**Background**

A regional hospital group is renewing its general radiography rooms by public tender. It wants a ceiling-mounted robotic X-ray system: a motorised tube hung from the ceiling, a detector stand for standing patients and a table for lying ones. Today staff line up tube and detector by hand, which costs time and repeat exposures. Deliveries are 120 systems a year. This is premium equipment: uptime and accuracy weigh more than price, though bids are compared on price too.

**Goals**

- The focal spot reaches any point over 3.0 × 2.0 m of floor, and crosses the 3.0 m within 15 s.
- The beam points straight down, level in any direction, or between.
- Standing: image centre from 450 to 1,600 mm high, at up to 1.8 m from the focus. The detector also turns face up.
- Lying: at least 1.0 m from focus to image at every table height.
- Table: patients to 200 kg; surface at most 580 mm high when lowest, rising at least 180 mm; top moves 700 mm lengthwise and 200 mm across by hand.
- Staff can also guide the tube by hand with power assistance.
- 80 examinations per working day for ten years.

**Constraints**

- Room 5.5 × 4.5 m, finished ceiling at 2,785 mm; at most 400 kg hung from the ceiling.
- Given units: tube Ø150 × 590 mm, 33 kg; collimator 9 kg, with up to 5 kg of accessories; flat panel 460 × 460 × 15 mm.
- 230 V, 1,250 W for suspension and table. The generator cabinet, outside this order, feeds the stand with 48 V and 24 V.
- No single worn-out part of the lifting gear may let the tube fall. Without power, staff must be able to push the tube off a patient.
- An emergency stop within reach at tube, stand and both sides of the table.
- IEC 60601-1. Surfaces are wiped with disinfectant daily.

---

**What hangs from the ceiling**

Tube and collimator weigh 42 kg. With clamps, screen and covers I estimate the head at 55 kg, and everything that moves at 233 kg: bridge 50, carriage 78, telescope 35, arm 15, head 55. The focus stands 395 mm off the column, so that the head can turn beside it. With 5 kg of accessories and the arm this bends the column with (60 × 0.395 + 15 × 0.19) × 9.81 = 260 N m.

**Covering the floor**

A jointed arm on one central rail would need less ceiling. But at 1 m reach it would twist that rail with 60 × 9.81 × 1.0 = 590 N m, and straight tracking would need several joints at once. I choose two ceiling rails, 1,500 mm over their outer faces, with a bridge and a carriage. Travel is 3,335 × 2,270 mm.

The worst case has the carriage at its rear end and the head, with its accessories, turned outward. Moments about the front rollers, 1,396 mm from the rear ones, give (78 × 1.92 + 35 × 2.03 + 15 × 2.22 + 60 × 2.42 + 50 × 0.69) × 9.81 / 1.396 = 3.0 kN on the rear rail. That is more than the moving weight, so the front rollers are pulled upward. The 52 mm rollers therefore run in channels with floor and roof, 52.6 mm apart.

A steel rack in one rail of each pair takes the drive. The motor gives 0.32 N m × 25 × 0.73 / 0.0225 m = 260 N; 233 kg at 0.5 m/s² needs 117 N plus rolling drag. Only the driven rail guides sideways, so the rails needn't be parallel to a tenth.

**1.5 m of drop in a low room**

A one-piece column with this stroke would pass through the ceiling. The telescope has one fixed and four moving sections, most of them 580 mm long. Each moves 375 mm and shows up to 384 mm at the foot of the stroke, which leaves at least 193 mm inside the section above for a roller plate 190 mm long. Three moving sections would leave about 71 mm.

The sections are eight-sided 6063 extrusions: flats for guide bars, corners for screw ports. Aluminium would dent under the rollers, so these run on 42CrMo4 steel bars. With the head turned sideways a single plate takes the whole moment: its rollers, 160 mm apart, carry 260 / 0.16 = 1.6 kN, against 4.5 kN rated. At the travel drives' peak, 780 / 238 = 3.3 m/s², head and arm on the drawn-out column make it at least (260 + 75 × 1.63 × 3.3) / 0.16 = 4.1 kN. That is too close: the peak current must be cut, and the plates are still to be tested.

**Balancing the head, and a broken rope**

The main rope carries an estimated 855 N, as the upper sections weigh on it only in part. A counterweight would double it on the ceiling. Eight spiral springs do the work, but their torque falls from 8 × 5 = 40 N m to about 31.5 N m over the stroke. A plain drum of 42.5 mm radius would lift 940 N at the bottom and 740 N at the top. The drum is therefore a pair of grooved cones, whose rope radius shrinks from 47.3 to 37.8 mm: 40 / 0.0473 = 846 N and 31.5 / 0.0378 = 833 N.

The worm gear motor adds 1.27 × 60 × 0.6 / 0.047 = 970 N. Without springs, head and accessories need 904 N; that margin rests on an assumed efficiency, to be measured.

A main rope takes the load; a safety rope beside it carries only the 40 N of a small spring. If the main rope breaks, the head sinks 9 mm until that spring is solid. A pawl that rested on the main rope drops into a ratchet, and a switch stops the drive.

**One joint, used three times**

Swivel, head tilt and detector tilt share one joint: a hollow spindle in two taper roller bearings, with a 5:1 spur stage. Its motor gives 0.32 × 43 × 5 × 0.73 = 50 N m. Collimator and accessories pull the head round with (9 × 0.221 + 5 × 0.305) × 9.81 = 34 N m. At the swivel, 260 N m on a 30 mm spindle with a 16 mm bore is 260,000 / 2,436 = 107 MPa, against about 650 MPa yield for tempered 42CrMo4; fatigue at its sharp shoulder must still be worked out.

The handle stands on two force sensors, and the drives follow the hand while a key is held.

**The standing detector**

The slide runs on four rollers in a slotted aluminium column. A steel counterweight, 110 × 110 × 450 mm and 43 kg, hangs inside it on a duplex chain. I prefer chain to rope because it can't slip on its sprocket, so the motor's encoder also measures height. The motor adds 1.27 × 60 × 0.6 / 0.05 = 910 N.

**A low table with an off-centre patient**

Two three-stage lifting columns stand 986 mm apart and fit under a surface 517 mm high. With the top run out and 200 kg on its very end, the nearer column carries 2.0 × (1,475 + 493) / 986 = 4.0 kN plus its share of the table, against 6 kN. The top floats on rollers and profile rails, held by magnet brakes that close without current.

**Making 120 a year**

Four rails from one section come to 120 × 14.3 = 1,720 m a year, which carries an extrusion die. Large covers are vacuum-formed from ABS on one-sided tools; injection moulds would not pay. This asks for draft and open shapes, so casings split into halves. Small housings are printed in PA12. The arm is sand-cast A356 with both joint seats milled afterwards. The drum is investment-cast, as its conical grooves come free with the pattern. Plates are laser-cut, with bearing seats bored later.

**Leads, stops and loss of power**

High-voltage cables, motor leads and signals share one 80 mm hose, which hangs from a trolley beside the bridge. Four stop buttons, at head, stand and both table sides, lie in two loops watched by a safety relay. Draw-wire sensors check both ceiling travels and the height; their wires end in M3 studs on rail end bar, bridge cap and column. Without current every brake closes except those of the two ceiling travels, so the head can be pushed aside but not fall.

**Assembly and service**

Ties and rails go up first. Then the bridge rolls into the rails, and the carriage, with the nested telescope hung in it, into the bridge. The carriage's cover slips over the telescope from below before arm and head go on; hose and arm covers follow. Pin holes of the roller plates are reamed together with their section, so plates stay with their places. The rope ends unscrew from above with the telescope shut.

**Check against the brief**

- Floor reach: met. The stand's column blocks one edge of the 3.34 × 2.27 m travel, but with the head turned outward at the other end the focus spans 3.335 + 0.395 = 3.73 m, which leaves 0.73 m for the stand. Crossing 3.0 m: 12 s at 250 mm/s with the head already raised, to be tested; missed when it must first rise from its lowest point to clear the detector, which takes up to 12.5 s more. The controller must let it rise, and a high detector sink, on the way and wait only short of the detector, with a hoist speed still to be worked out.
- Beam directions: met, ±180° swivel and ±135° about straight down.
- Standing: met; detector centre 387 to 1,787 mm, focus 332 to 1,832 mm, distance to 3.2 m, detector turns face up.
- Lying: met, 1,191 mm with the table raised.
- Table heights and float: met, 517 mm, 220 mm rise, 800 × 240 mm. 200 kg: to be tested. On the very end it also pulls the far column upward, which the supplier must confirm.
- Hand guidance, life, disinfectant on ABS and acrylic, IEC 60601-1: to be tested. Wound, the balance springs bear 6 × 5,000 / (20 × 0.95²) = 1,660 MPa, near their strip's strength: they need a larger strip or a fixed replacement date.
- Room: met; head and handle sweep about 4.7 × 3.6 m.
- Hung mass: about 333 kg, to be weighed.
- Power: met by locking, draw to be measured. The supplies' outputs add up to 1,236 W, and their losses, at 90% efficiency 137 W, would take them past the limit. So the controller locks the table's lift while the suspension moves. That leaves 600 and 156 W for the suspension and 96 W for the rest of the table: 852 / 0.9 = 947 W.
- Worn lifting parts: a broken rope or spring is held by design, drop to be tested. Drum, shaft, pulley and rope bar serve both ropes; their strength has yet to be calculated. A stripped worm gear would leave up to 855 + 49 − 833 = 71 N unbalanced, held only by friction. So a spring-applied brake of 16 N m sits on the drum shaft and holds 16 / 0.0473 = 338 N. It closes at every halt and whenever height sensor and motor disagree: to be tested. Pushing free without power: to be tested.
- Stops: fitted at tube and stand, where they ride with head and slide, the stand's at 462 to 1,862 mm: reach to be tested. On the table's frame stops would lie 329 to 549 mm above the floor and up to 211 mm behind the top's edge. So each edge rail of the top carries one, 492 to 712 mm high, on a lead that follows the float. The rails are too narrow to take them in, so they sit in printed housings on the accessory slots. Their reach there is to be tested.
- Price: not costed.

Weak spots still open:

- Even parked at the top, the head reaches down to about 1.5 m, so people must walk round it. The controller parks it over the foot of the table, where nobody walks; the buyer has yet to be asked.
- Only the controller keeps the head from crossing the detector too low. Switches on ceiling rail, hoist and stand, where a high detector blocks even a raised head, must brake the travel to a halt there without the controller's help, as it would roll on if its drive were only cut. They must also stop it short of the stand's column, which no height clears. Their places, and what brakes the travel, must still be worked out. The model below has neither these switches nor the hoist speed asked for above, and its release must wait for both.
- Driven into its top stop at peak torque, the hoist would overload the rope pulley's bearings, so its drive limits the current there.
- The formed fairings on the stand's arm meet with a 0.4 mm seam, and some will need trimming by hand.

design.py (build123d, millimetres) builds the pieces and their assembly, and ends with product, the parts list, where each made piece names the folder of its shop programs. Part 1 of 7:

FILE: design.py
"""Ceiling-suspended robotic X-ray system: five-axis tube suspension, detector stand and floating table."""
import functools
import math
from contextlib import contextmanager

from build123d import *


X, Y, Z = Vector(1, 0, 0), Vector(0, 1, 0), Vector(0, 0, 1)
CUT = Mode.SUBTRACT
PITCH = {3: 0.5, 4: 0.7, 5: 0.8, 6: 1, 8: 1.25, 10: 1.5, 12: 1.75}  # ISO metric coarse
CLEAR = {3: 3.4, 4: 4.5, 5: 5.5, 6: 6.6, 8: 9, 10: 11, 12: 13.5}  # ISO 273 medium
TIGHT, PIN_TIGHT, SNUG, SLIP = 0.04, 0.03, 0.012, 0.04  # interference of hubs and cups, of dowels (undersize reamers), of ball bearings (k5, N6, on shoulders); play of a keyed shaft
WALL = 3  # of all plastic covers
DOWEL_D, DOWEL_L, DOWEL_HOLE, LEAD_IN = 6, 20, 6.1, 0.5  # ISO 2338, pressed into one piece and a slip fit in the other; the chamfer of seats
DOWEL_POSITION = 0.15  # the zone for the holes of the roller bars' dowels, held by the bushes of jig-bored jigs

# Rail section, for ceiling and bridge alike: u runs inward from the outer face, v upward
RAIL_W, RAIL_H = 70, 90
WEB_U, WEB_T, TRACK_V, TRACK_H = 30, 10, 25, 52.6  # the roller channel
SLOT_U, SLOT_W, SLOT_H = 37, 22.5, 18  # the guide slot underneath
RACK_U, RACK_W, RACK_H, RACK_V = 58, 15, 8, TRACK_V + TRACK_H + 0.4  # the steel rack in the channel's roof, its tips clear of the rollers
LIP_V, LIP_H, LIP_U = 82, 4, 5  # the groove for the toe clamps
CAP_T, CAP_DEPTH, CAP_SCREW_IN, CAP_SCREW_V = 2, 45, 20, (36, 72)
ROLLER_D, ROLLER_W, ROLLER_NECK, STUD_L, STUD_HOLE = 52, 20, 10, 26, 12.1
GUIDE_D, GUIDE_W, GUIDE_NECK = 22, 11, 9
BUFFER_D, BUFFER_L = 25, 40
LEG_U, LEG_T, LEG_W = 72, 10, 60  # the angle that carries rollers and motor
ROLLER_V = TRACK_V + ROLLER_D / 2
RACK_MODULE, RACK_PINION_TEETH, RACK_PINION_W, RACK_SLACK, RACK_SCREW_PITCH = 1.5, 30, 12, 0.8, 250
RACK_HOLE = 5.2  # wide for M4, so that the rack's lengths can be set
RACK_PINION_D = RACK_MODULE * RACK_PINION_TEETH
PINION_V = RACK_V + RACK_MODULE - RACK_SLACK - RACK_PINION_D / 2  # the mesh has more slack than the rollers have in their channel

# Ceiling frame
CEILING, RAIL_Z = 2785, 2590
RAIL_X, RAIL_Y = (-1662, 2512), (-250, 1250)
X_RACK = (-1300, 2200)
TIE_X = [-1028 + 985 * k for k in range(4)]
TIE_W, TIE_H, TIE_OVER, STUD_OVER = 80, 30, 85, 40
SADDLE_L, SADDLE_T, SADDLE_SCREW, SADDLE_U, TOE_U, TOE_W = 150, 8, 60, 36, -11, 24
X_RANGE, X_ROLLERS, X_GUIDES, TRUCK_L, TRUCK_H = (-1275, 2060), (-310, 310), 220, 680, 110
TRUCK_SCREWS, TRUCK_DOWEL = ((35, 15), (60, 40)), (35, 40)  # u on the ceiling rail, u on the bridge rail

# Bridge
BRIDGE_X, BRIDGE_Y, BRIDGE_Z = 333, (-1006, 1990), 2482
Y_RACK = (-730, 1770)
Y_RANGE, Y_ROLLERS, Y_GUIDES = (-440, 1830), (-440, 95), (-410, 60)  # the carriage's tail runs out under the rear cap, so that the focus reaches the table's middle
HOSE_D, HOSE_X, CLAMP_BOSS = 80, 383, 54
FESTOON_Y, FESTOON_Z, FESTOON_W, FESTOON_H, FESTOON_HOLDS, TROLLEY_Y = (440, 2310), 2513, 30, 32, (480, 1130, 1780), 1230
END_CLAMP_AT, OUTLET, TROLLEY_SHARE, TROLLEY_L = (0, 2290), (-100, 2380), 0.55, 72
OUTRIGGER_T, OUTRIGGER_U, OUTRIGGER_SCREWS, SLEEVE_L = 8, 40, (1875, 1930), 11

# Carriage
PLATE_Z, PLATE_T, PLATE_X, PLATE_Y, PLATE_R = 2462, 12, 313, (-497, 277), 58
PLATE_TOP, PLATE_MID = PLATE_Z + PLATE_T, sum(PLATE_Y) / 2
BAR_H, BAR_X, BAR_Y, BAR_U, BAR_SCREWS, BAR_DOWELS = 95, BRIDGE_X - LEG_U, (PLATE_Y[0], 115), 36, (-450, -225, -20, 70), (-390, 25)
CROSS_Z, CROSS_W, PANEL_SCREW_X, PANEL_T, TAIL_SCREW_X = 2544, 20, 115, 1.5, 180
BAND_Z, BAND_T, BAND_SCREWS, BAND_LEAD = (2425, 2473), 1.5, (-240, 0, 240), (80, 2444)
COVER_Z, COVER_RIM, COVER_FLOOR, COVER_R = (2259, 2435), (322, -515, 290), (287, -457, 255), 68
PILLARS = [(x, y) for x in (-264, 264) for y in (-380, -100, 180)]
DIFFUSER_T, COLLAR_T, COLLAR_X, COLLAR_Y, LED_X, NAME_UP = 4, 15, 197, (-185, 215), 254, 104
COLLAR_SCREWS = [(x, y) for x in (-150, 150) for y in (-130, 130)]
HOOD_W, HOOD_Y, HOOD_Z, HOOD_END_H, HOOD_CLAMPS, HOOD_SCREWS = 94, (-45, 175), (2425, 2510), 42, (10, 150), [(300, 0), (300, 150)]
SUPPLY_48, SUPPLY_24, DRIVE = (124, 225, 41), (97, 159, 30), (118, 76, 33)
BREAKER, BREAKER_AT, EARTH_AT, CORD_AT, CORD = (110, 35, 46), (5, -385), (30, -322), (-20, -350), (10, 4.5)
SUPPLY_48_AT, SUPPLY_24_AT, BOARD_AT = (-133, -345), (-135, -145), (-130, 50)
DRIVES_AT = [(138, y) for y in (-432, -352, -272, -25, 55)]  # X, Z, Y, beta, alpha
Y_SENSOR_AT, Z_WIRE_Y, WIRE_H, WIRE_OUT = (55, -110), 36, 22, 28  # draw-wire sensors
SENSOR_ANGLE, SENSOR_ANGLE_T, SENSOR_UP, SENSOR_FEET = (24, 76, 48), 4, 34, [(17, -30), (17, 30)]
BOARD, BOARD_T, BOARD_LIFT = (120, 90), 1.6, 10
BOARD_HOLES = [(x * (BOARD[0] / 2 - 5), y * (BOARD[1] / 2 - 5)) for x in (-1, 1) for y in (-1, 1)]
BOARD_PLUGS = {"supply": (-20, -36), "brakes": (-40, -36), "lamp": (-52, 12), "switch": (-30, 36), "cabinet": (0, 36), "stop": (1.25, 24), "drives": (34, 36),
               "sensors": (52, -2), "console": (52, 18), "keys": (0, 0)}

# Hoist
DRUM_Y, DRUM_Z, DRUM_W, ROPE_D, ROPE_X = -290, 2365, 102, 4, 14
WAIST_R, SCROLL, SCROLL_PITCH, GROOVE_FLOOR, GROOVE_TURNS = 36.4, 0.34, 5, 2.3, 8  # each rope winds inward down a cone: 47.3 from the axis at the foot of z, 37.8 at its top
ROPE_START, ROPE_TURNS, ROPE_ANGLE, ROPE_HOLE, ROPE_HOLE_OFF, ROPE_STOP_D, ROPE_SEAT_D = 42, 4, 205, 8.5, 22, 10.5, 11  # two turns never leave the drum
SHAFT_D, ARBOR_D, COLLAR_D, JOURNAL_D, CHEEK_X, CHEEK_T, CHEEK_W, CHEEK_SCREW, CHEEK_DOWEL = 25, 24.8, 30, 20, 152, 15, 204, 70, 45
SPRING_D, SPRING_W, SPRING_EAR, SPRINGS = 160, 22, 88, 4
WORM_W, WORM_OFFSET, WORM_KEY_Z = 70, 40, 35
WORM_HOLES = [(x, y) for x in (-38, 38) for y in (-38, 38)]
RATCHET_D, RATCHET_ROOT, RATCHET_T, RATCHET_TEETH, RATCHET_PCD = 140, 126, 8, 24, 76
PULLEY_D, PULLEY_W, AXLE_H, PAWL_Y, LUG_T, LUG_W = 80, 40, 46, -176, 8, 44
PAWL_TIP, FEELER, FEELER_L, PAWL_LIFT, PAWL_RANGE = (-91, 20), (-66, 31), 60, 6.6, (-5, 13.4)
CATCH_SWITCH, CATCH_SWITCH_Y, CATCH_SWITCH_SCREWS = (30, 16, 8), -241, [(11, 0), (24, 0)]
ROPE_BAR, ROPE_BAR_SCREW, TERMINAL_L, TERMINAL_UP, SLACK_SPRING_L = (86, 20, 12), 33, 50, 18, 20

# Telescope: half the width across flats, and half the length of a flat
SECTIONS = [(118, 72), (100, 61), (82, 49), (64, 37), (46, 25)]
Z_RANGE, COLUMN_FOOT, SHOWN, RING_T, SWIVEL_Z = (-630, 870), 1865, 226, 6, 970
SECTION_Z = [COLUMN_FOOT + RING_T - SHOWN * k for k in range(4)] + [SWIVEL_Z]
SECTION_L = [PLATE_Z - SECTION_Z[0], 580, 580, 580, 574]
SECTION_WALL = [4, 4, 4, 4, 8]
GUIDED = (0, 180, 270)  # the three faces that carry bars and rollers
GIB_W, GIB_H, GIB_L, GIB_SUNK, GIB_BED, GIB_PLUG = 11.6, 8, 578, 1, 66, 30  # guide bars, ground from 12 x 8 and bonded to their beds in a jig that holds all three parallel
SHOE_W, SHOE_L, SHOE_T, SHOE_ROLLER, SHOE_SCREW, SHOE_PIN, SHOE_PIN_L = 56, 190, 6, 80, 62, 85, 12  # roller plates
SMALL_ROLLER_D, SMALL_SHANK, NUT_HOLE = 26, 8, 14
SHOE_Z = [None] + [SECTION_Z[k] - Z_RANGE[0] / 4 + SHOE_L / 2 for k in range(4)]  # they land on the end rings
GIB_SCREWS, GIB_PINS = [[SHOE_Z[1] - SECTION_Z[1] + s * v for s in (-1, 1)] for v in (SHOE_SCREW, SHOE_PIN)]
LINK_X, LINK_D, LINK_Z, LINK_IN = {1: (-36, -12), 2: (26, 2), 3: (-22, 2)}, 24, 40, 11.5  # linking ropes: fast end, moving end
YOKE_T, ANCHOR_T = 4, 8

# The joint of beta, alpha and detector tilt; z = 0 is the spindle's flange face
FLANGE_D, FLANGE_T, FLANGE_PCD, SPIGOT_D, SPINDLE_D, SPINDLE_BORE, SPINDLE_L = 92, 10, 68, 54, 30, 16, 152
TAPER_D, TAPER_T, TAPER_CUP, TAPER_TOP, TAPER_LOW = 55, 17, 13, -14, -118  # 32006
HUB_D, HUB_FOOT_D, HUB_FOOT_T, HUB_PCD, HUB_PILOT, SEAT_Z = 70, 100, 12, 84, 64, -113
MODULE, WHEEL_TEETH, PINION_TEETH, WHEEL_Z, WHEEL_W, BACKLASH = 1.5, 90, 18, -142, 14, 0.1
CENTRES = MODULE * (WHEEL_TEETH + PINION_TEETH) / 2
MOTOR_D, MOTOR_L, MOTOR_FLANGE_T, MOTOR_PCD, MOTOR_PILOT, MOTOR_SHAFT, MOTOR_SHAFT_L = 60, 96, 8, 70, 50, 12, 30  # square flange 60

# Arm and head; the head's origin is the focal spot
FOCUS, BETA_RANGE, ALPHA_RANGE = (0, -395, 962), (-180, 180), (-225, 45)
CRADLE_Y, CRADLE_T, CRADLE_X, CRADLE_Z = 90, 10, 60, 135
ALPHA_Y = FOCUS[1] + CRADLE_Y
ARM_T, ARM_X, RIB_T, ARM_TAIL, ARM_H = 12, 82, 8, 60, 234
ARM_Z, ARM_FACE = SWIVEL_Z + SEAT_Z - ARM_T, ALPHA_Y - SEAT_Z
ARM_COVER = [(-295, 828, 22), (-142, 828, 10), (-118, 800, 22), (95, 800, 22), (95, 965, 22), (-143, 965, 10), (-143, 1150, 0), (-295, 1150, 0)]
ARM_COVER_X, ARM_DOME_Z, ARM_EDGE, ARM_POSTS = 93, 1016, 12, [(30, 875), (-90, 880), (-160, 915)]
ARM_BOSS, ARM_BOSS_AT = (70, 50, 12), (20, 885)
HOSE_ARM, HOSE_ARM_SCREWS, HOSE_BLOCK_Y, ROD_D = [(66, -112, 786), (66, 150, 786), (135, 150, 1143)], (-100, -60), (-112, -48), 20
TUBE_D, TUBE_L, TUBE_END_D, PORT_X, PORT_PCD, TUBE_END_SCREW = 150, 590, 120, -95, 92, 35
HORN_X, HORN_Y, HORN_Z, PLUG_D, PLUG_L, PLUG_THREAD, PLUG_OUT = (-60, 72), 54, 185, 36, 122, 45, 17  # high-voltage sockets to IEC 60526, across the tube's axis
PAD_X, TUBE_EARTH = 78, (0, -22)  # the housing's terminal pad
CLAMP_Z, CLAMP_T, CLAMP_FOOT, CLAMP_EAR, CLAMP_EAR_T = 70, 20, 45, 92, 20
CLAMP_BACK = CRADLE_Y - CRADLE_T
SHELL_Z, SHELL_LEFT, SHELL_WAIST, SHELL_END, SHELL_FRONT, SHELL_BACK = 267, -135, 120, 100, 100, CRADLE_Y + WALL
SHELL_SCREWS = [(x, z) for x in (-45, 45) for z in (-120, 120)]
END_CAP_D, END_CAP_Z, BUMPER_Z = 162, 308, (269, 286)
COLLIMATOR_X, COLLIMATOR_Y, COLLIMATOR_Z, NECK_D, NECK_BORE, NECK_GROOVE = (-305, -138), (-100, 90), 100, 96, 72, 4
SWIVEL, SWIVEL_STEP, SWIVEL_PIN_R, SWIVEL_DETENT_Z = 45, 15, 46, 12.5  # the collimator's turn to each side
BEZEL, BEZEL_H, GLASS, PICTURE = (325, 222), 30, (293, 187), (248, 148)
CONSOLE_T, BEZEL_BACK_T, BEZEL_SCREW_X, BEZEL_SCREW_UP = 6, 3, (10, 120), 13
CONSOLE_X, CONSOLE_OUT, POD_BACK_T = 30, 42, 2  # screen, pods and handle stand off the shell on necks, clear of the collimator's corners
GAUGE, GAUGE_AT, GAUGE_SCREWS, GAUGE_LEAD = (70, 44), (-81, 171), [(-27, -13), (27, -13), (0, 13)], (0, -13)  # the force sensors that are the pods' necks
HEAD_VENTS, HEAD_EARTH = [(x, s * z) for x in range(-80, 21, 25) for z in (170, 195, 220) for s in (-1, 1)], (45, 35)
POD_X, POD_Z, POD_T, KEYS_X, KEYS_Z, KEY_SCREWS, KEY_BOARD = (-130, -15), (124, 199), 36, (-96, -73, -50), 145, (-115, -31), (94, 28)
KEY_HOLLOW = (26, 1)
HANDLE_D, HANDLE_X, HANDLE_Z, HANDLE_R, HANDLE_END, HANDLE_SCREWS = 28, -308, 181, 70, -46, (-100, -62)
STOP_AT, STOP_X, INLET_AT, INLET_X = (-25, 24), 150, (50, 25), 190
INLET_FLOOR, INLET_BORE, INLET_BORE_AT, INLET_POST, INLET_SCREWS = 143, 50, (46, 25), 35, [(26, -1), (26, 51)]

# Detector stand; its origin is the foot of the column
STAND = (-1272, 450, 0)
BASE_X, BASE_Y, BASE_T = 205, (-225, 305), 15
MAST_X, MAST_Y, MAST_R, MAST_TOP, MAST_SLOT = 100, 65, 25, 2100, 18
MAST_PORTS, MAST_WELL, MAST_TRACK = [(x, y) for x in (-82, 82) for y in (-45, 45)], (62, 61), (70, 96)
LIFT_RANGE, TILT_RANGE = (-575, 825), (-90, 20)
SLIDE_X, SLIDE_Y, SLIDE_T, SLIDE_Z, SLIDE_ROLLERS, SLIDE_PADS, SLIDE_ANCHOR = 103, -69, 8, (-92, 130), (-70, 66), (-25, 110), 114
SLIDE_COVER = [(-165, -75, 16), (-130, -105, 16), (105, -105, 16), (105, 150, 16), (70, 190, 16), (-85, 190, 16), (-85, 150, 8), (-165, 125, 16)]
SLIDE_COVER_X, SLIDE_POSTS = 134, [(35, -30), (35, 100)]
TOP_T, SHEAVE_D, SHEAVE_Z, SHEAVE_X, STAND_WORM_Y = 8, 100, 2168, 33, 66
CHAIN_ROWS, CHAIN_ROLLER, SPROCKET_TEETH, SPROCKET_ROW, SPROCKET_Y = (-5.12, 5.12), 6.35, 33, 5.2, (-14, 22)  # ISO 606 06B-2, 16.9 kN: over nine times the slide with a patient of 135 kg
SUPPORT_Y, SUPPORT_T, SUPPORT_W, SUPPORT_SCREW = -30, 12, 70, 26
STAND_KEYS, STAND_STOP = (-118, -15), (-118, 75)  # on the left slide cover
TOP_SCREWS, CAP_POSTS, CAP_H = [(5, 34), (60, 34)], [(-60, -30), (50, -38)], 128
MOTOR_COVER_X, MOTOR_COVER_Z, MOTOR_COVER_Y, MOTOR_POSTS = 96, (1925, 2228), 148, [(-55, 1990), (50, 2060)]
WEIGHT_W, WEIGHT_L, WEIGHT_Z, WEIGHT_GUIDE_T, WEIGHT_SCREW = 110, 450, 940, 8, 40
BOX_Y, BOX_H, BOX_POSTS, STAND_BOARD_AT, STAND_DRIVES_AT = 272, 200, [(-80, 252), (80, 252)], (0, 120), [(0, 214)]
HEAVY_BEND = 15  # inside slide frame and tilt bracket
TILT_Y, STUB_D = -410, 88  # the spindle's flange
DETECTOR_Y, DETECTOR_BACK, DETECTOR_DEPTH, DETECTOR, FACE = -835, 80, 100, (545, 535), (510, 500)
BACK_T, BRACKET_T, BRACKET_W, GRIP_Z, GRIP_Y, GRIP_SCREWS = 8, 8, 160, 222, (-320, -190), (-240, -205)
BRACKET_SCREWS = [(y, z) for y in (60, 220) for z in (-55, 55)]
BACK_POSTS, BACK_DEPTH, RIM_SCREWS = [(y, z) for y in (-110, 130) for z in (-130, 130)], 143, (-170, 170)
FAIRING = [(-167, 52, 53), (-211, 52, 55), (-255, 54, 62), (-299, 58, 76), (-343, 63, 98), (-387, 70, 125), (-431, 78, 152), (-475, 84, 177), (-519, 86, 196), (-561, 86, 210)]
FAIRING_SCREW_Z = 40

# Detector holder, the same in stand and table; z is toward the tube, the tray pulls out toward -y
PAN_X, PAN_Y, PAN_T, PAN_H = 255, 250, 2, 62
CHAMBER_Z, CHAMBER_T, CHAMBER_SCREWS, GRID_Z, GRID_T = 50, 6, (-100, 100), 57, 2
RUNNER_X, TRAY_X, TRAY_Z, TRAY_T, TRAY_OUT = 232, 243, 23, 4, 400
DETENT_X, DETENT_Y, DETENT_GAP, PANEL_SOCKET, HOLDER_BRAKE_Y = 238, -240, 0.23, (60, 160), -100
PANEL, PANEL_H, RUNNER_SCREWS = 460, 15, (-150, 150)
PAN_SCREWS, TRAY_STOP_X, TRAY_HANDLE_X, TRAY_HANDLE_Z, TRAY_HANDLE_OUT = [(x, y) for x in (-60, 60) for y in (-170, 170)], 150, 210, 44, 58
TRAY_POST_X, TRAY_POST, TRAY_BAR_D, TRAY_BAR_IN = 230, 24, 16, 16

# Table; its origin is the middle of the pedestal
TABLE = (832, 1435, 0)
FOOT_X, FOOT_Y, FOOT_T = 570, 255, 10
LIFTER_X, LIFTER, LIFTER_TOP, LIFTER_SCREW, TABLE_LIFT = 493, (120, 160), 325, 24, 220
LIFTER_HOLES, SHROUD_SCREWS = [(x, y) for x in (-35, 35) for y in (-55, 55)], [(40, 60), (40, 280)]
SHROUD_Y, SHROUD_TOP, SKIN_T = 245, 335, 1.5
DECK_X, DECK_Y, DECK_Z, DECK_T, DECK_RIM = 657, 275, 355, 4, 72
SKIRT_Z, SKIRT_NOTCH, SKIRT_SCREWS = (50, 310), (422, 370, 96), (50, 200)
PIER_X, PIER_W, PIER_Y, PIER_H, PIER_T = 594, 108, 266, 75, 4
WAY_H, WAY_BLOCK, WAY_HOLES, CROSS_WAY_L, HOLDER_WAY_L, WAY_PITCH = 24, 41, 13, 700, 720, 60  # profile rail 15
CROSS_BLOCKS, FLOAT_Y, HOLDER_BLOCKS, HOLDER_WAY_Y, HOLDER_TRAVEL = 190, 120, 60, 170, 275
# With 200 kg on an outer corner of the top, a beam takes 3.4 kN: 1.1 kN on each of three rollers, and 6 kN on a block
CROSS_BLOCK, CROSS_BLOCK_HOLES, SEAT = (61, 47), [(x, y) for x in (-15, 15) for y in (-19, 19)], (120, 92, 12)  # flanged blocks on steel seats
BEAM_X, BEAM_W, BEAM_H, BEAM_Y, TIE_BAR_W, TIE_BAR_Y, BRAKE_X = 574, 72, 24, 352, 24, 324, 24
BEAM_ROLLERS, TRACK_STRIP, FINGER_GAP, END_BUFFER_Y = (-24, 0, 24), (15, 1.5), 25, 240
STOP_BLOCK_X, STOP_BLOCK_H, STOP_BLOCK_SCREWS, CROSS_BUFFER_AT = (-38, -8), 20, [(-30, -7), (-30, 7)], (-20, -12)  # under each beam, beside its rail
HOLDER_BUFFER_L, HOLDER_BUFFER_DOWN = 10, 25  # in each pier's inner wall
BRAKE, BRAKE_SCREW, STRIP = (100, 20, 23.7), 30, (20, 3)  # the magnet brakes, and the steel strip that those of the top grip
BEAM_Z = DECK_Z + PIER_H + SEAT[2] + WAY_H
STOP_BOX_X, STOP_BOX_H, STOP_BOX_EAR = 600, 32, 34  # the housings of the table's stop buttons
TOP_X, TOP_L, TOP_W, TOP_Z, EDGE_W, EDGE_H, END_BAR_W, BOARD_TOP_T = 50, 2150, 810, 515, 45, 47, 40, 10
RELEASE_X, SHEET_X = -765, (-940, 995)
EDGE_PORTS = [(20, 12), (20, 35)]
FLOAT_X = [s * (TOP_L / 2 - END_BAR_W - BEAM_X - BEAM_W / 2 - FINGER_GAP) - TOP_X for s in (-1, 1)]
PEDAL_X, PEDAL_Y, PEDAL_SCREW, TABLE_BOARD_AT, TABLE_SUPPLY_AT = 280, -365, 240, (0, 100), (-250, 60)
TABLE_BREAKER_AT, TABLE_CORDS, TABLE_EARTH, DECK_EARTH, STAND_EARTH = (-100, -90), [(90, -70), (100, 20), (95, -25)], (-100, -160), (-100, -50), (75, 150)
RELAY, RELAY_AT = (130, 45, 100), (-110, 205)


# Modelling features; each works on the part that is being built
def at(point, z_dir=Z, x_dir=None):
    """A place at point, with its z along z_dir."""
    z_dir = Vector(z_dir).normalized()
    return Location(Plane(Vector(point), x_dir or (Y if abs(z_dir.X) > 0.9 else X), z_dir))


def circle_of(diameter, count=4, first=45):
    """Points on a pitch circle."""
    turns = [math.radians(first + 360 * k / count) for k in range(count)]
    return [(diameter / 2 * math.cos(t), diameter / 2 * math.sin(t)) for t in turns]


def lifted(points, z):
    return [(*p, z) for p in points]


def oblong(u0, u1, v0, v1, r=0):
    return [(u0, v0, r), (u1, v0, r), (u1, v1, r), (u0, v1, r)]


def octagon(a, b, r=4):
    return [(a, -b, r), (a, b, r), (b, a, r), (-b, a, r), (-a, b, r), (-a, -b, r), (-b, -a, r), (b, -a, r)]


def inset(corners, by):
    """A counter-clockwise outline moved inward."""
    moved = []
    for before, here, after in zip(corners[-1:] + corners[:-1], corners, corners[1:] + corners[:1]):
        a, b = (Vector(*here[:2]) - Vector(*before[:2])).normalized(), (Vector(*after[:2]) - Vector(*here[:2])).normalized()
        shift = Z.cross(a + b) * (by / (1 + a.dot(b)))
        moved.append((here[0] + shift.X, here[1] + shift.Y, here[2] and max(here[2] - math.copysign(1, a.cross(b).Z) * by, 0.5)))
    return moved


def sketch(plane, corners):
    """An outline through corners (u, v) or (u, v, radius)."""
    with BuildSketch(plane) as outline:
        with BuildLine():
            Polyline(*[c[:2] for c in corners], close=True)
        make_face()
        for radius in {c[2] for c in corners if len(c) > 2 and c[2]}:
            spots = [c[:2] for c in corners if len(c) > 2 and c[2] == radius]
            fillet([v for v in outline.vertices() if any(math.dist((v.X, v.Y), s) < 1e-4 for s in spots)], radius)
    return outline.sketch


def prism(plane, corners, start, end, mode=Mode.ADD):
    extrude(sketch(plane.offset(start), corners), amount=end - start, dir=plane.z_dir, mode=mode)


def block(x0, x1, y0, y1, z0, z1, mode=Mode.ADD):
    with Locations(((x0 + x1) / 2, (y0 + y1) / 2, (z0 + z1) / 2)):
        Box(abs(x1 - x0), abs(y1 - y0), abs(z1 - z0), mode=mode)


def rods(d, points, way, length, mode=Mode.ADD):
    with Locations(*[at(p, way) for p in points]):
        Cylinder(d / 2, length, align=(Align.CENTER, Align.CENTER, Align.MIN), mode=mode)


def holes(d, points, way, depth):
    rods(d, points, way, depth, CUT)


def tapped(m, points, way, depth):
    """Blind threads, with the core hole two pitches deeper."""
    holes(m, points, way, depth)
    holes(round(m - PITCH[m] + 0.01, 1), points, way, depth + 2 * PITCH[m])


def sunk(m, points, way, depth, over=0):
    """Through holes for ISO 10642 countersunk screws; the cone may begin over the head."""
    holes(CLEAR[m], points, way, depth)
    with Locations(*[at(p, way) * Pos(0, 0, -over) for p in points]):
        Cone(1.12 * m + over, m / 2, 0.62 * m + over, align=(Align.CENTER, Align.CENTER, Align.MIN), mode=CUT)


def pointed(d, points, way, depth):
    """Holes that end in the point of a 118 degree drill."""
    holes(d, points, way, depth)
    with Locations(*[at(Vector(p) + way * depth, way) for p in points]):
        Cone(d / 2, 0, d / 2 / math.tan(math.radians(59)), align=(Align.CENTER, Align.CENTER, Align.MIN), mode=CUT)


def lead_in(d, points, way):
    """The chamfer at the mouth of a seat."""
    with Locations(*[at(p, way) for p in points]):
        Cone(d / 2 + LEAD_IN, d / 2 - LEAD_IN, 2 * LEAD_IN, align=(Align.CENTER, Align.CENTER, Align.MIN), mode=CUT)


def turned(corners, mode=Mode.ADD):
    """A half section (r, z) revolved about z."""
    revolve(sketch(Plane.XZ, corners), Axis.Z, mode=mode)


def hexagon(across, z0, z1, mode=Mode.ADD):
    prism(Plane.XY, circle_of(across / math.cos(math.pi / 6), 6, 0), z0, z1, mode)


def folded(plane, path, t, r, start, end):
    """Sheet of thickness t along a path that is its right-hand face, with inside radius r."""
    spots = [Vector(*p) for p in path]
    ways = [(b - a).normalized() for a, b in zip(spots, spots[1:])]
    right, left = [], []
    for spot, a, b in zip(spots, ways[:1] + ways, ways + ways[-1:]):
        turn, other = a.cross(b).Z, spot + Z.cross(a + b) * (t / (1 + a.dot(b)))
        right.append((spot.X, spot.Y, 0 if abs(turn) < 1e-6 else r + t * (turn > 0)))
        left.append((other.X, other.Y, 0 if abs(turn) < 1e-6 else r + t * (turn < 0)))
    prism(plane, right + left[::-1], start, end)


def pan(x, y, depth, t):
    """A tray of half sizes x and y, its floor on z = 0, four walls folded up; the long walls close the corners."""
    bend = 2 * t
    folded(Plane.YZ, [(-y, depth), (-y, 0), (y, 0), (y, depth)], t, t, bend - x, x - bend)
    folded(Plane.XZ, [(-x, depth), (-x, 0), (x, 0), (x, depth)], t, t, bend - y, y - bend)
    for s in (-1, 1):
        block(-x, x, s * y, s * (y - t), bend + t, depth)
        block(s * x, s * (x - t), t + 0.5 - y, y - t - 0.5, bend + t, depth)


def bent(path, r, d, wall=0):
    """Rod or tube along a path, with bends of radius r."""
    with BuildLine() as centre:
        FilletPolyline(*path, radius=r)
    with BuildSketch(Plane(path[0], z_dir=Vector(path[1]) - Vector(path[0]))) as ring:
        Circle(d / 2)
        if wall:
            Circle(d / 2 - wall, mode=CUT)
    sweep(ring.sketch, centre.wire())


def tub(plane, rim, crown, depth, edge, wall=0):
    """The body of a drafted cover, from its rim on the plane to its crown. With wall: the room inside, which runs past the rim."""
    def level(z):
        return inset([tuple(a + (b - a) * z / depth for a, b in zip(p, q)) for p, q in zip(rim, crown)], wall)
    with BuildPart() as body:
        loft([sketch(plane.offset(z), level(z)) for z in (-15 if wall else 0, depth - wall)], ruled=True)
        fillet(body.edges().group_by(Axis(plane.origin, plane.z_dir))[-1], edge - wall)
    return body.part


def shell(form):
    """A cover of even wall; form(wall) gives its body."""
    add(form(0))
    add(form(WALL), mode=CUT)


def keyseat(width, length, z, floor):
    """A closed seat for a parallel key, on the +y side of a shaft."""
    with BuildSketch(Plane((0, floor, z), x_dir=Z, z_dir=Y)) as seat:
        SlotOverall(length, width)
    extrude(seat.sketch, amount=20, mode=CUT)


def teeth(count, z0, z1):
    """An involute spur gear, 20 degrees, with a tooth on +x."""
    pitch, base = MODULE * count / 2, MODULE * count / 2 * math.cos(math.radians(20))
    root, tip = pitch - 1.25 * MODULE, pitch + MODULE

    def involute(r):
        angle = math.acos(min(base / r, 1))
        return math.tan(angle) - angle

    def flank(r, k, side, flare=0):
        turn = 2 * math.pi * k / count + side * ((math.pi * MODULE / 2 - BACKLASH) / (2 * pitch) + involute(pitch) - involute(r) + flare / r)
        return r * math.cos(turn), r * math.sin(turn)
    foot = root + 0.3 * MODULE
    with BuildSketch(Plane.XY.offset(z0)) as wheel:
        with BuildLine():
            for k in range(count):
                for side in (-1, 1):
                    ThreePointArc(flank(foot, k, side), flank(pitch, k, side), flank(tip, k, side))
                Line(flank(tip, k, -1), flank(tip, k, 1))
                gap = 2 * math.pi * (k + 0.5) / count
                ThreePointArc(flank(foot, k, 1), (root * math.cos(gap), root * math.sin(gap)), flank(foot, k + 1, -1))
        make_face()
    extrude(wheel.sketch, amount=z1 - z0, dir=Z)


# Ceiling frame and bridge
def rail_section():
    top, rack = TRACK_V + TRACK_H, (RACK_U - RACK_W / 2 - 0.2, RACK_U + RACK_W / 2 + 0.2)
    slot = (SLOT_U - SLOT_W / 2, SLOT_U + SLOT_W / 2)
    outside = [(0, 0, 2), (slot[0], 0, 1), (slot[0], SLOT_H, 1), (slot[1], SLOT_H, 1), (slot[1], 0, 1), (RAIL_W, 0, 2), (RAIL_W, TRACK_V, 1), (WEB_U, TRACK_V, 1), (WEB_U, top, 1),
               (rack[0], top), (rack[0], RACK_V + RACK_H), (rack[1], RACK_V + RACK_H), (rack[1], top), (RAIL_W, top, 1), (RAIL_W, RAIL_H, 2), (0, RAIL_H, 1),
               (0, LIP_V + LIP_H), (LIP_U, LIP_V + LIP_H), (LIP_U, LIP_V), (0, LIP_V)]
    return outside, [oblong(6, WEB_U - WEB_T, 5, 78, 1), oblong(53, 65, 5, 19, 1)]


def extruded(section, length):
    prism(Plane.XY, section[0], 0, length)
    for void in section[1]:
        prism(Plane.XY, void, 0, length, CUT)


def rack_screws(span):
    return range(span[0] + RACK_SCREW_PITCH // 2, span[1], RACK_SCREW_PITCH)


def rail(ends, flipped, stops, top_holes, side_holes=(), rack_holes=()):
    """A rail along z; ends, stops and holes are given in room coordinates."""
    def along(place):
        return ends[1] - place if flipped else place - ends[0]
    length = ends[1] - ends[0]
    with BuildPart() as part:
        extruded(rail_section(), length)
        holes(6, [(0, v, z) for v in CAP_SCREW_V for z in (CAP_SCREW_IN, length - CAP_SCREW_IN)] + [(0, v, along(p)) for v, p in side_holes], X, 7)
        holes(10, [(WEB_U, ROLLER_V, along(p)) for p in stops], -X, WEB_T + 1)
        for d, spots in top_holes.items():
            holes(d, [(u, RAIL_H, along(p)) for u, p in spots], -Y, 13)
        if rack_holes:
            holes(RACK_HOLE, [(RACK_U, RAIL_H, along(p)) for p in rack_holes], -Y, RAIL_H - RACK_V - RACK_H)
    return part.part


def stop_places(travel, rollers):
    return [end + roller + s * (ROLLER_D + BUFFER_D) / 2 for s, end, roller in zip((-1, 1), travel, rollers)]


X_STOPS, Y_STOPS = stop_places(X_RANGE, X_ROLLERS), stop_places(Y_RANGE, Y_ROLLERS)
SADDLE_HOLES = [(SADDLE_U, x + s * SADDLE_SCREW) for x in TIE_X for s in (-1, 1)]
TRUCK_HOLES = [(across, y + s * u) for u, across in TRUCK_SCREWS for s, y in zip((1, -1), RAIL_Y)]
BRIDGE_HOLES = {6: TRUCK_HOLES + [(OUTRIGGER_U, y) for y in OUTRIGGER_SCREWS], DOWEL_HOLE: [(TRUCK_DOWEL[1], y + s * TRUCK_DOWEL[0]) for s, y in zip((1, -1), RAIL_Y)]}
FESTOON_V, FESTOON_STOPS = 74, (FESTOON_Y[0] + 10, TROLLEY_Y + TROLLEY_SHARE * Y_RANGE[1] + (TROLLEY_L + 5) / 2)  # two M5 screws shut the trolley in


def make_front_rail():
    return rail(RAIL_X, False, X_STOPS, {8: SADDLE_HOLES})


def make_rear_rail():
    return rail(RAIL_X, True, X_STOPS, {8: SADDLE_HOLES}, rack_holes=rack_screws(X_RACK))


def make_left_bridge_rail():
    return rail(BRIDGE_Y, True, Y_STOPS, BRIDGE_HOLES)


def make_right_bridge_rail():
    return rail(BRIDGE_Y, False, Y_STOPS, BRIDGE_HOLES, [(FESTOON_V, y) for y in FESTOON_HOLDS], rack_screws(Y_RACK))


def end_pan(span, wire):
    """Closes a pair of rails whose outer faces lie span apart; their ends stand 2 off its floor. A sensor's wire ends at wire."""
    with BuildPart() as part:
        pan(span / 2 + CAP_T, RAIL_H / 2 + CAP_T, CAP_DEPTH, CAP_T)
        holes(CLEAR[3], [(*wire, 0)], Z, CAP_T)
        for s in (-1, 1):
            holes(CLEAR[6], [(s * span / 2, v - RAIL_H / 2, 2 * CAP_T + CAP_SCREW_IN) for v in CAP_SCREW_V], s * X, CAP_T)
    return part.part


def make_rail_end_bar():
    return end_pan(RAIL_Y[1] - RAIL_Y[0], (sum(RAIL_Y) / 2 - X_WIRE[0], X_WIRE[1] - RAIL_Z - RAIL_H / 2))


def make_bridge_cap():
    return end_pan(2 * BRIDGE_X, (Y_WIRE[0], Y_WIRE[1] - BRIDGE_Z - RAIL_H / 2))


OUTRIGGER_BOLTS = [(s * (BRIDGE_X - OUTRIGGER_U), y - END_CLAMP_AT[1]) for s in (-1, 1) for y in OUTRIGGER_SCREWS]


def make_outrigger():
    """Holds the hose behind the bridge, clear of the carriage's tail; the clamp hangs at y = 0."""
    x, inner, outer, front, knee = END_CLAMP_AT[0], BRIDGE_X - OUTRIGGER_U - 20, BRIDGE_X - OUTRIGGER_U + 20, OUTRIGGER_BOLTS[0][1] - 15, OUTRIGGER_BOLTS[1][1] + 5
    with BuildPart() as part:
        corners = [(-outer, front), (-inner, front), (-inner, knee), (x - 10, -55), (inner, knee), (inner, front), (outer, front), (outer, knee + 15), (x + 15, 20), (x - 15, 20), (-outer, knee + 15)]
        prism(Plane.XY, lifted(corners, 8), 0, OUTRIGGER_T)
        holes(CLEAR[6], lifted(OUTRIGGER_BOLTS, 0), Z, OUTRIGGER_T)
        holes(CLEAR[8], [(x, 0, 0)], Z, OUTRIGGER_T)
    return part.part


def make_cross_tie():
    half = (RAIL_Y[1] - RAIL_Y[0]) / 2
    with BuildPart() as part:
        prism(Plane.XZ, oblong(-TIE_W / 2, TIE_W / 2, 0, TIE_H, 5), -half - TIE_OVER, half + TIE_OVER)
        prism(Plane.XZ, inset(oblong(-TIE_W / 2, TIE_W / 2, 0, TIE_H, 5), 3), -half - TIE_OVER, half + TIE_OVER, CUT)
        holes(CLEAR[12], [(0, s * (half + STUD_OVER), 0) for s in (-1, 1)], Z, TIE_H)
    return part.part


def make_saddle():
    """Welded under a tie; y is the rail's u."""
    with BuildPart() as part:
        prism(Plane.XY, oblong(-SADDLE_L / 2, SADDLE_L / 2, -TOE_W, RAIL_W, 4), 0, SADDLE_T)
        holes(CLEAR[8], [(s * SADDLE_SCREW, SADDLE_U, 0) for s in (-1, 1)], Z, SADDLE_T)
        holes(8, [(s * SADDLE_SCREW, TOE_U, 0) for s in (-1, 1)], Z, SADDLE_T)
    return part.part


def toe_section():
    """The heel bears on the saddle and the toe under the rail's lip, so that the screws squeeze."""
    toe = LIP_V + LIP_H - RAIL_H
    return [(-TOE_W, -12), (-0.5, -12), (-0.5, toe - 3.6), (4.5, toe - 3.6), (4.5, toe), (-0.5, toe), (-0.5, -1), (4 - TOE_W, -1), (4 - TOE_W, 0), (-TOE_W, 0)], []


def make_toe_clamp():
    with BuildPart() as part:
        extruded(toe_section(), SADDLE_L)
        holes(CLEAR[8], [(TOE_U, -12, SADDLE_L / 2 + s * SADDLE_SCREW) for s in (-1, 1)], Y, 12)
    return part.part


def make_ceiling_rose():
    with BuildPart() as part:
        Cylinder(37.5, 5, align=(Align.CENTER, Align.CENTER, Align.MIN))
        holes(CLEAR[12], [(0, 0, 0)], Z, 5)
    return part.part


def motor_seat(point, way, thickness):
    """Pilot and threads for a gear motor; its pinion passes the pilot, so that it is changed from its own side."""
    holes(MOTOR_PILOT + 0.2, [point], way, thickness)
    holes(5, [(at(point, way) * Pos(*p)).position for p in circle_of(MOTOR_PCD)], way, thickness)


def roller_angle(ends, height, foot, rail_v, rollers):
    """Carries track rollers on y = 0; the rail's underside lies at z = rail_v."""
    block(*ends, 0, LEG_T, 0, height)
    block(*ends, *foot, 0, LEG_T)
    holes(STUD_HOLE, [(x, 0, rail_v + ROLLER_V) for x in rollers], Y, LEG_T)


TRUCK_V, BAR_V, X_SENSOR = RAIL_Z - BRIDGE_Z - RAIL_H, BRIDGE_Z - PLATE_TOP, (150, 62)
X_WIRE = (RAIL_Y[0] + LEG_U + LEG_T + WIRE_H, BRIDGE_Z + RAIL_H + X_SENSOR[1])  # y and z of the x sensor's wire
Y_WIRE, WIRE_END = (Y_SENSOR_AT[0], PLATE_TOP + WIRE_H), 14  # x and z of the y sensor's wire; how far the wires' studs stand out
TRUCK_BOLTS = [(s * (BRIDGE_X - across), u - LEG_U) for u, across in TRUCK_SCREWS for s in (-1, 1)]
TRUCK_DOWELS = [(s * (BRIDGE_X - TRUCK_DOWEL[1]), TRUCK_DOWEL[0] - LEG_U) for s in (-1, 1)]


def make_truck():
    with BuildPart() as part:
        roller_angle((-TRUCK_L / 2, TRUCK_L / 2), TRUCK_H, (LEG_T - LEG_W, LEG_T), TRUCK_V, X_ROLLERS)
        motor_seat((0, 0, TRUCK_V + PINION_V), Y, LEG_T)
        holes(DOWEL_D - PIN_TIGHT, lifted(TRUCK_DOWELS, 0), Z, LEG_T)
        holes(10, [(s * X_GUIDES, SLOT_U - LEG_U, LEG_T) for s in (-1, 1)], -Z, LEG_T)
        holes(CLEAR[6], lifted(TRUCK_BOLTS, 0), Z, LEG_T)
        holes(4, [(X_SENSOR[0], LEG_T, X_SENSOR[1] + s * 30) for s in (-1, 1)], -Y, LEG_T)
    return part.part


def festoon_section():
    half, roof = FESTOON_W / 2, FESTOON_H - 6
    return [(-half, 0), (-6.5, 0), (-6.5, 3), (3 - half, 3), (3 - half, roof), (half - 3, roof), (half - 3, 3), (6.5, 3), (6.5, 0), (half, 0), (half, FESTOON_H), (-half, FESTOON_H)], []


def make_festoon_rail():
    with BuildPart() as part:
        extruded(festoon_section(), FESTOON_Y[1] - FESTOON_Y[0])
        holes(5, [(0, FESTOON_H, y - FESTOON_Y[0]) for y in FESTOON_HOLDS + FESTOON_STOPS], -Y, 6)
    return part.part


FESTOON_TOP = FESTOON_Z + FESTOON_H


def make_festoon_bracket():
    with BuildPart() as part:
        block(0, HOSE_X - BRIDGE_X + FESTOON_W / 2, -20, 20, 0, 4)
        block(0, 4, -20, 20, 0, 25)
        holes(CLEAR[5], [(HOSE_X - BRIDGE_X, 0, 0)], Z, 4)
        holes(CLEAR[6], [(0, 0, BRIDGE_Z + FESTOON_V - FESTOON_TOP)], X, 4)
    return part.part


# Carriage
def ports(k):
    """The four screw ports in the corners of telescope section k."""
    return circle_of(FLANGE_PCD if k == 4 else 2 * (sum(SECTIONS[k]) / math.sqrt(2) - 8))


def link_y(k):
    return SECTIONS[k][0] - LINK_IN


def ears(size, place=(0, 0)):
    """The two fixing holes of a supply or drive."""
    reach = [max(size[:2]) / 2 - 5 if side == max(size[:2]) else 0 for side in size[:2]]
    return [(place[0] + s * reach[0], place[1] + s * reach[1]) for s in (-1, 1)]


def shifted(points, by):
    return [(x + by[0], y + by[1]) for x, y in points]


BAR_BOLTS, BAR_PINS = [[(s * (BAR_X - BAR_U), y) for y in places for s in (-1, 1)] for places in (BAR_SCREWS, BAR_DOWELS)]
GUIDES_AT = [(BRIDGE_X - SLOT_U, y) for y in Y_GUIDES]  # only the driven rail guides; the other side floats
CHEEK_BOLTS, CHEEK_PINS = [[(s * (CHEEK_X + CHEEK_T / 2), DRUM_Y + e * y) for s in (-1, 1) for e in (-1, 1)] for y in (CHEEK_SCREW, CHEEK_DOWEL)]
PULLEY_Y, LUG_X, PAWL_X = -PULLEY_D / 2, PULLEY_W / 2 + 1, DRUM_W / 2 + RATCHET_T + 1
LUG_HOLES = [(26, -12), (26, 12)]
LUG_BOLTS = [(s * (x + u), y + v) for s, x, y in ((1, LUG_X, PULLEY_Y), (-1, LUG_X, PULLEY_Y), (1, PAWL_X, PAWL_Y)) for u, v in LUG_HOLES]
SENSOR_EARS, TOP_BUFFER_AT, LEAD_HOLES = [(-30, 0), (30, 0)], (0, -26), [(178, -163), (-175, -35)]
UNIT_BOLTS = [EARTH_AT, CORD_AT] + ears(BREAKER, BREAKER_AT) + ears(SUPPLY_48, SUPPLY_48_AT) + ears(SUPPLY_24, SUPPLY_24_AT) + [p for place in DRIVES_AT for p in ears(DRIVE, place)]
Z_SENSOR_Y, CATCH_SWITCH_AT = Z_WIRE_Y + WIRE_H + SENSOR_ANGLE_T, (PAWL_X + 0.5, CATCH_SWITCH_Y)
SENSOR_BOLTS = shifted(SENSOR_EARS, Y_SENSOR_AT) + [(v, Z_SENSOR_Y - u) for u, v in SENSOR_FEET]


def make_carriage_plate():
    with BuildPart() as part:
        prism(Plane.XY, oblong(-PLATE_X, PLATE_X, *PLATE_Y, PLATE_R), 0, PLATE_T)
        prism(Plane.XY, oblong(-45, PAWL_X, -300, -160, 6), 0, PLATE_T, CUT)  # ropes and pawl
        prism(Plane.XY, oblong(-ROPE_BAR[0] / 2 - 3, ROPE_BAR[0] / 2 + 3, -12, 24, 6), 0, PLATE_T, CUT)  # ropes into the telescope; their bar lifts out here
        holes(35, lifted(LEAD_HOLES, 0), Z, PLATE_T)
        holes(3.4, [(0, Z_WIRE_Y, 0), (LINK_X[1][0], link_y(1), 0)], Z, PLATE_T)
        holes(DOWEL_D - PIN_TIGHT, lifted(BAR_PINS + CHEEK_PINS, 0), Z, PLATE_T)
        sunk(6, lifted(ports(0), PLATE_T), -Z, PLATE_T)
        sunk(8, lifted(CHEEK_BOLTS, PLATE_T), -Z, PLATE_T)
        for thread, spots in ((10, GUIDES_AT + [TOP_BUFFER_AT]), (8, BAR_BOLTS), (6, LUG_BOLTS + PILLARS), (5, HOOD_SCREWS), (4, UNIT_BOLTS + SENSOR_BOLTS), (3, shifted(BOARD_HOLES, BOARD_AT) + shifted(CATCH_SWITCH_SCREWS, CATCH_SWITCH_AT))):
            holes(thread, lifted(spots, 0), Z, PLATE_T)
        for s in (-1, 1):
            tapped(4, [(s * PLATE_X, PLATE_MID + y, PLATE_T / 2) for y in BAND_SCREWS], -s * X, 10)
            tapped(4, [(s * TAIL_SCREW_X, PLATE_Y[1], PLATE_T / 2)], -Y, 10)
    return part.part


def roller_bar(side):
    """x runs along the bridge, rearward on the right side, which has the motor."""
    with BuildPart() as part:
        roller_angle([side * y for y in BAR_Y], BAR_H, (0, LEG_W), BAR_V, [side * y for y in Y_ROLLERS])
        for d, places in ((CLEAR[8], BAR_SCREWS), (DOWEL_HOLE, BAR_DOWELS)):
            holes(d, [(side * y, BAR_U, 0) for y in places], Z, LEG_T)
        sunk(6, [(side * (BAR_Y[0] + CROSS_W / 2), 0, CROSS_Z - PLATE_TOP)], Y, LEG_T)
        if side > 0:
            motor_seat((PLATE_MID, 0, BAR_V + PINION_V), Y, LEG_T)
    return part.part


def make_roller_bar():
    return roller_bar(1)


def make_left_roller_bar():
    return roller_bar(-1)


def make_sensor_bracket():
    """Stands the height sensor on end, so that its wire leaves straight down."""
    foot, wide, high = SENSOR_ANGLE
    with BuildPart() as part:
        block(0, foot, -wide / 2, wide / 2, 0, SENSOR_ANGLE_T)
        block(0, SENSOR_ANGLE_T, -wide / 2, wide / 2, 0, high)
        holes(CLEAR[4], lifted(SENSOR_FEET, 0), Z, SENSOR_ANGLE_T)
        holes(4, [(0, y, SENSOR_UP) for y, _ in SENSOR_EARS], X, SENSOR_ANGLE_T)
    return part.part


def make_cross_bar():
    half = BAR_X - LEG_T
    with BuildPart() as part:
        Box(2 * half, CROSS_W, CROSS_W)
        for s in (-1, 1):
            tapped(6, [(s * half, 0, 0)], -s * X, 13)
            tapped(4, [(s * PANEL_SCREW_X, -CROSS_W / 2, 0)], Y, 10)
    return part.part

def make_carriage_panel():
    half, top = BAR_X - LEG_T - 1, BAR_H + PLATE_TOP - CROSS_Z
    with BuildPart() as part:
        folded(Plane.YZ, [(25, top), (-PANEL_T, top), (-PANEL_T, BAND_Z[0] - CROSS_Z)], PANEL_T, PANEL_T, -half, half)
        holes(CLEAR[4], [(s * PANEL_SCREW_X, 0, 0) for s in (-1, 1)], -Y, PANEL_T)
    return part.part


def make_band():
    """The dark apron round one side of the carriage plate."""
    half, x = (PLATE_Y[1] - PLATE_Y[0]) / 2 + BAND_T, PLATE_X + BAND_T
    with BuildPart() as part:
        folded(Plane.XY, [(BAR_X - LEG_T - 0.5, -half), (x, -half), (x, half), (BAR_X - LEG_T - 0.5, half)], BAND_T, PLATE_R, 0, BAND_Z[1] - BAND_Z[0])
        holes(CLEAR[4], [(PLATE_X, y, PLATE_Z + PLATE_T / 2 - BAND_Z[0]) for y in BAND_SCREWS], X, BAND_T)
        holes(30, [(PLATE_X, BAND_LEAD[0] - PLATE_MID, BAND_LEAD[1] - BAND_Z[0])], X, BAND_T)
    return part.part


def make_hood_end():
    """Welded into each end of the hood, and arched over the hose; its top edge lies on y = 0."""
    with BuildPart() as part:
        prism(Plane.XY, oblong(2 - HOOD_W / 2, HOOD_W / 2 - 2, -HOOD_END_H, 0, 2), 0, 2)
        holes(HOSE_D + 4, [(0, -CLAMP_BOSS - 6, 0)], Z, 2)
    return part.part


def make_tail_band():
    """Closes the apron at the rear, low enough to pass under the bridge cap."""
    half = BAR_X - LEG_T - 1
    with BuildPart() as part:
        block(-half, half, 0, BAND_Z[1] - BAND_Z[0], 0, BAND_T)
        holes(CLEAR[4], [(s * TAIL_SCREW_X, PLATE_Z + PLATE_T / 2 - BAND_Z[0], 0) for s in (-1, 1)], Z, BAND_T)
    return part.part


COVER_H = COVER_Z[1] - COVER_Z[0]
COVER_WINDOW = oblong(38 - COVER_FLOOR[0], COVER_FLOOR[0] - 38, COVER_FLOOR[1] + 30, COVER_FLOOR[2] - 30, 40)


def cover_form(wall):
    """Upside down, as it is formed."""
    return tub(Plane.XY, oblong(-COVER_RIM[0], COVER_RIM[0], *COVER_RIM[1:], COVER_R), oblong(-COVER_FLOOR[0], COVER_FLOOR[0], *COVER_FLOOR[1:], COVER_R), COVER_H, 9, wall)


def make_carriage_cover():
    with BuildPart() as part:
        shell(cover_form)
        prism(Plane.XY, COVER_WINDOW, COVER_H - 5, COVER_H, CUT)
        holes(CLEAR[6], lifted(PILLARS, COVER_H), -Z, WALL)
    return part.part


def make_diffuser():
    with BuildPart() as part:
        prism(Plane.XY, inset(oblong(-COVER_FLOOR[0], COVER_FLOOR[0], *COVER_FLOOR[1:], COVER_R), 6), 0, DIFFUSER_T)
        prism(Plane.XY, inset(octagon(*SECTIONS[0]), -4), 0, DIFFUSER_T, CUT)
        holes(CLEAR[6], lifted(PILLARS, 0), Z, DIFFUSER_T)
        holes(CLEAR[4], lifted(COLLAR_SCREWS, 0), Z, DIFFUSER_T)
    return part.part


def make_collar():
    with BuildPart() as part:
        prism(Plane.XY, oblong(-COLLAR_X, COLLAR_X, *COLLAR_Y, 70), 0, COLLAR_T)
        prism(Plane.XY, inset(octagon(*SECTIONS[0]), -2.5), 0, COLLAR_T, CUT)
        tapped(4, lifted(COLLAR_SCREWS, COLLAR_T), -Z, 10)
    return part.part


def make_name_plate():
    with BuildPart() as part:
        with BuildSketch():
            SlotOverall(160, 48)
        extrude(amount=2)
    return part.part


def make_hose_hood():
    """Reaches out under the bridge rail and covers the two hose clamps of the carriage."""
    inner, outer, top = HOSE_X - HOOD_W / 2, HOSE_X + HOOD_W / 2, HOOD_Z[1] - PLATE_TOP
    with BuildPart() as part:
        folded(Plane.XZ, [(280, 0), (inner + 2, 0), (inner + 2, top - 2), (outer - 2, top - 2), (outer - 2, HOOD_Z[0] - PLATE_TOP)], 2, 2, -HOOD_Y[1], -HOOD_Y[0])
        holes(CLEAR[5], lifted(HOOD_SCREWS, 0), Z, 2)
        prism(Plane.XY, oblong(270, GUIDES_AT[1][0] + 13, Y_GUIDES[1] - 13, Y_GUIDES[1] + 13, 6), 0, 2, CUT)  # round the guide roller
        holes(CLEAR[8], [(HOSE_X, y, top) for y in HOOD_CLAMPS], -Z, 2)
    return part.part


# Hoist; z runs along the drum shaft
def make_hoist_cheek():
    half, top = CHEEK_W / 2, PLATE_Z - DRUM_Z
    with BuildPart() as part:
        prism(Plane.XY, [(-half, top, 3), (-half, -25, 10), (-55, -60, 10), (55, -60, 10), (half, -25, 10), (half, top, 3)], 0, CHEEK_T)
        holes(42 - SNUG, [(0, 0, 0)], Z, 12)  # bearing 6004
        holes(37, [(0, 0, 0)], Z, CHEEK_T)
        lead_in(42, [(0, 0, 0)], Z)
        holes(DOWEL_HOLE, [(s * CHEEK_DOWEL, top, CHEEK_T / 2) for s in (-1, 1)], -Y, 10)
        holes(6, lifted(WORM_HOLES + DRUM_BRAKE_HOLES + [(-SPRING_EAR, 0), (SPRING_EAR, 0)], 0), Z, CHEEK_T)
        tapped(8, [(s * CHEEK_SCREW, top, CHEEK_T / 2) for s in (-1, 1)], -Y, 21)
    return part.part


WORM_Z = CHEEK_X + CHEEK_T
DRUM_BRAKE, DRUM_BRAKE_HOLES = (130, 48), circle_of(112, 3, 90)  # diameter and length of the brake on the shaft's other end
SHAFT_SEATS = [(8, 40, 0, 8.5), (6, 32, WORM_Z + WORM_KEY_Z, 6.5)] + [(4, 84, s * (CHEEK_X - SPRINGS * SPRING_W / 2 - 1), 9.5) for s in (-1, 1)] + [(6, 32, -WORM_Z - DRUM_BRAKE[1] / 2, 6.5)]


def drum_shaft_section():
    """The drum slips over the springs' arbor, and is pressed up to the collar."""
    r, a, c, w = (SHAFT_D + TIGHT) / 2, ARBOR_D / 2, COLLAR_D / 2, DRUM_W / 2
    j, stub, ends = (JOURNAL_D + SNUG) / 2, (JOURNAL_D - SLIP) / 2, (2 - WORM_Z - DRUM_BRAKE[1], WORM_Z + WORM_W - 2)
    return [(0, ends[0]), (stub - 1, ends[0]), (stub, ends[0] + 1), (stub, -CHEEK_X - 14), (j, -CHEEK_X - 13), (j, -CHEEK_X), (a - 0.5, -CHEEK_X), (a, 0.5 - CHEEK_X), (a, -w - 6), (c, -w - 6), (c, -w), (r, -w), (r, w - 1), (a, w),
            (a, CHEEK_X - 0.5), (a - 0.5, CHEEK_X), (j, CHEEK_X), (j, CHEEK_X + 13), (stub, CHEEK_X + 14), (stub, ends[1] - 1), (stub - 1, ends[1]), (0, ends[1])]


def make_drum_shaft():
    """With seats for the keys of drum, gear motor and brake, and two slots for the springs' hooks."""
    with BuildPart() as part:
        turned(drum_shaft_section())
        for seat in SHAFT_SEATS:
            keyseat(*seat)
        tapped(6, [(0, 0, WORM_Z + WORM_W - 2)], -Z, 12)
    return part.part
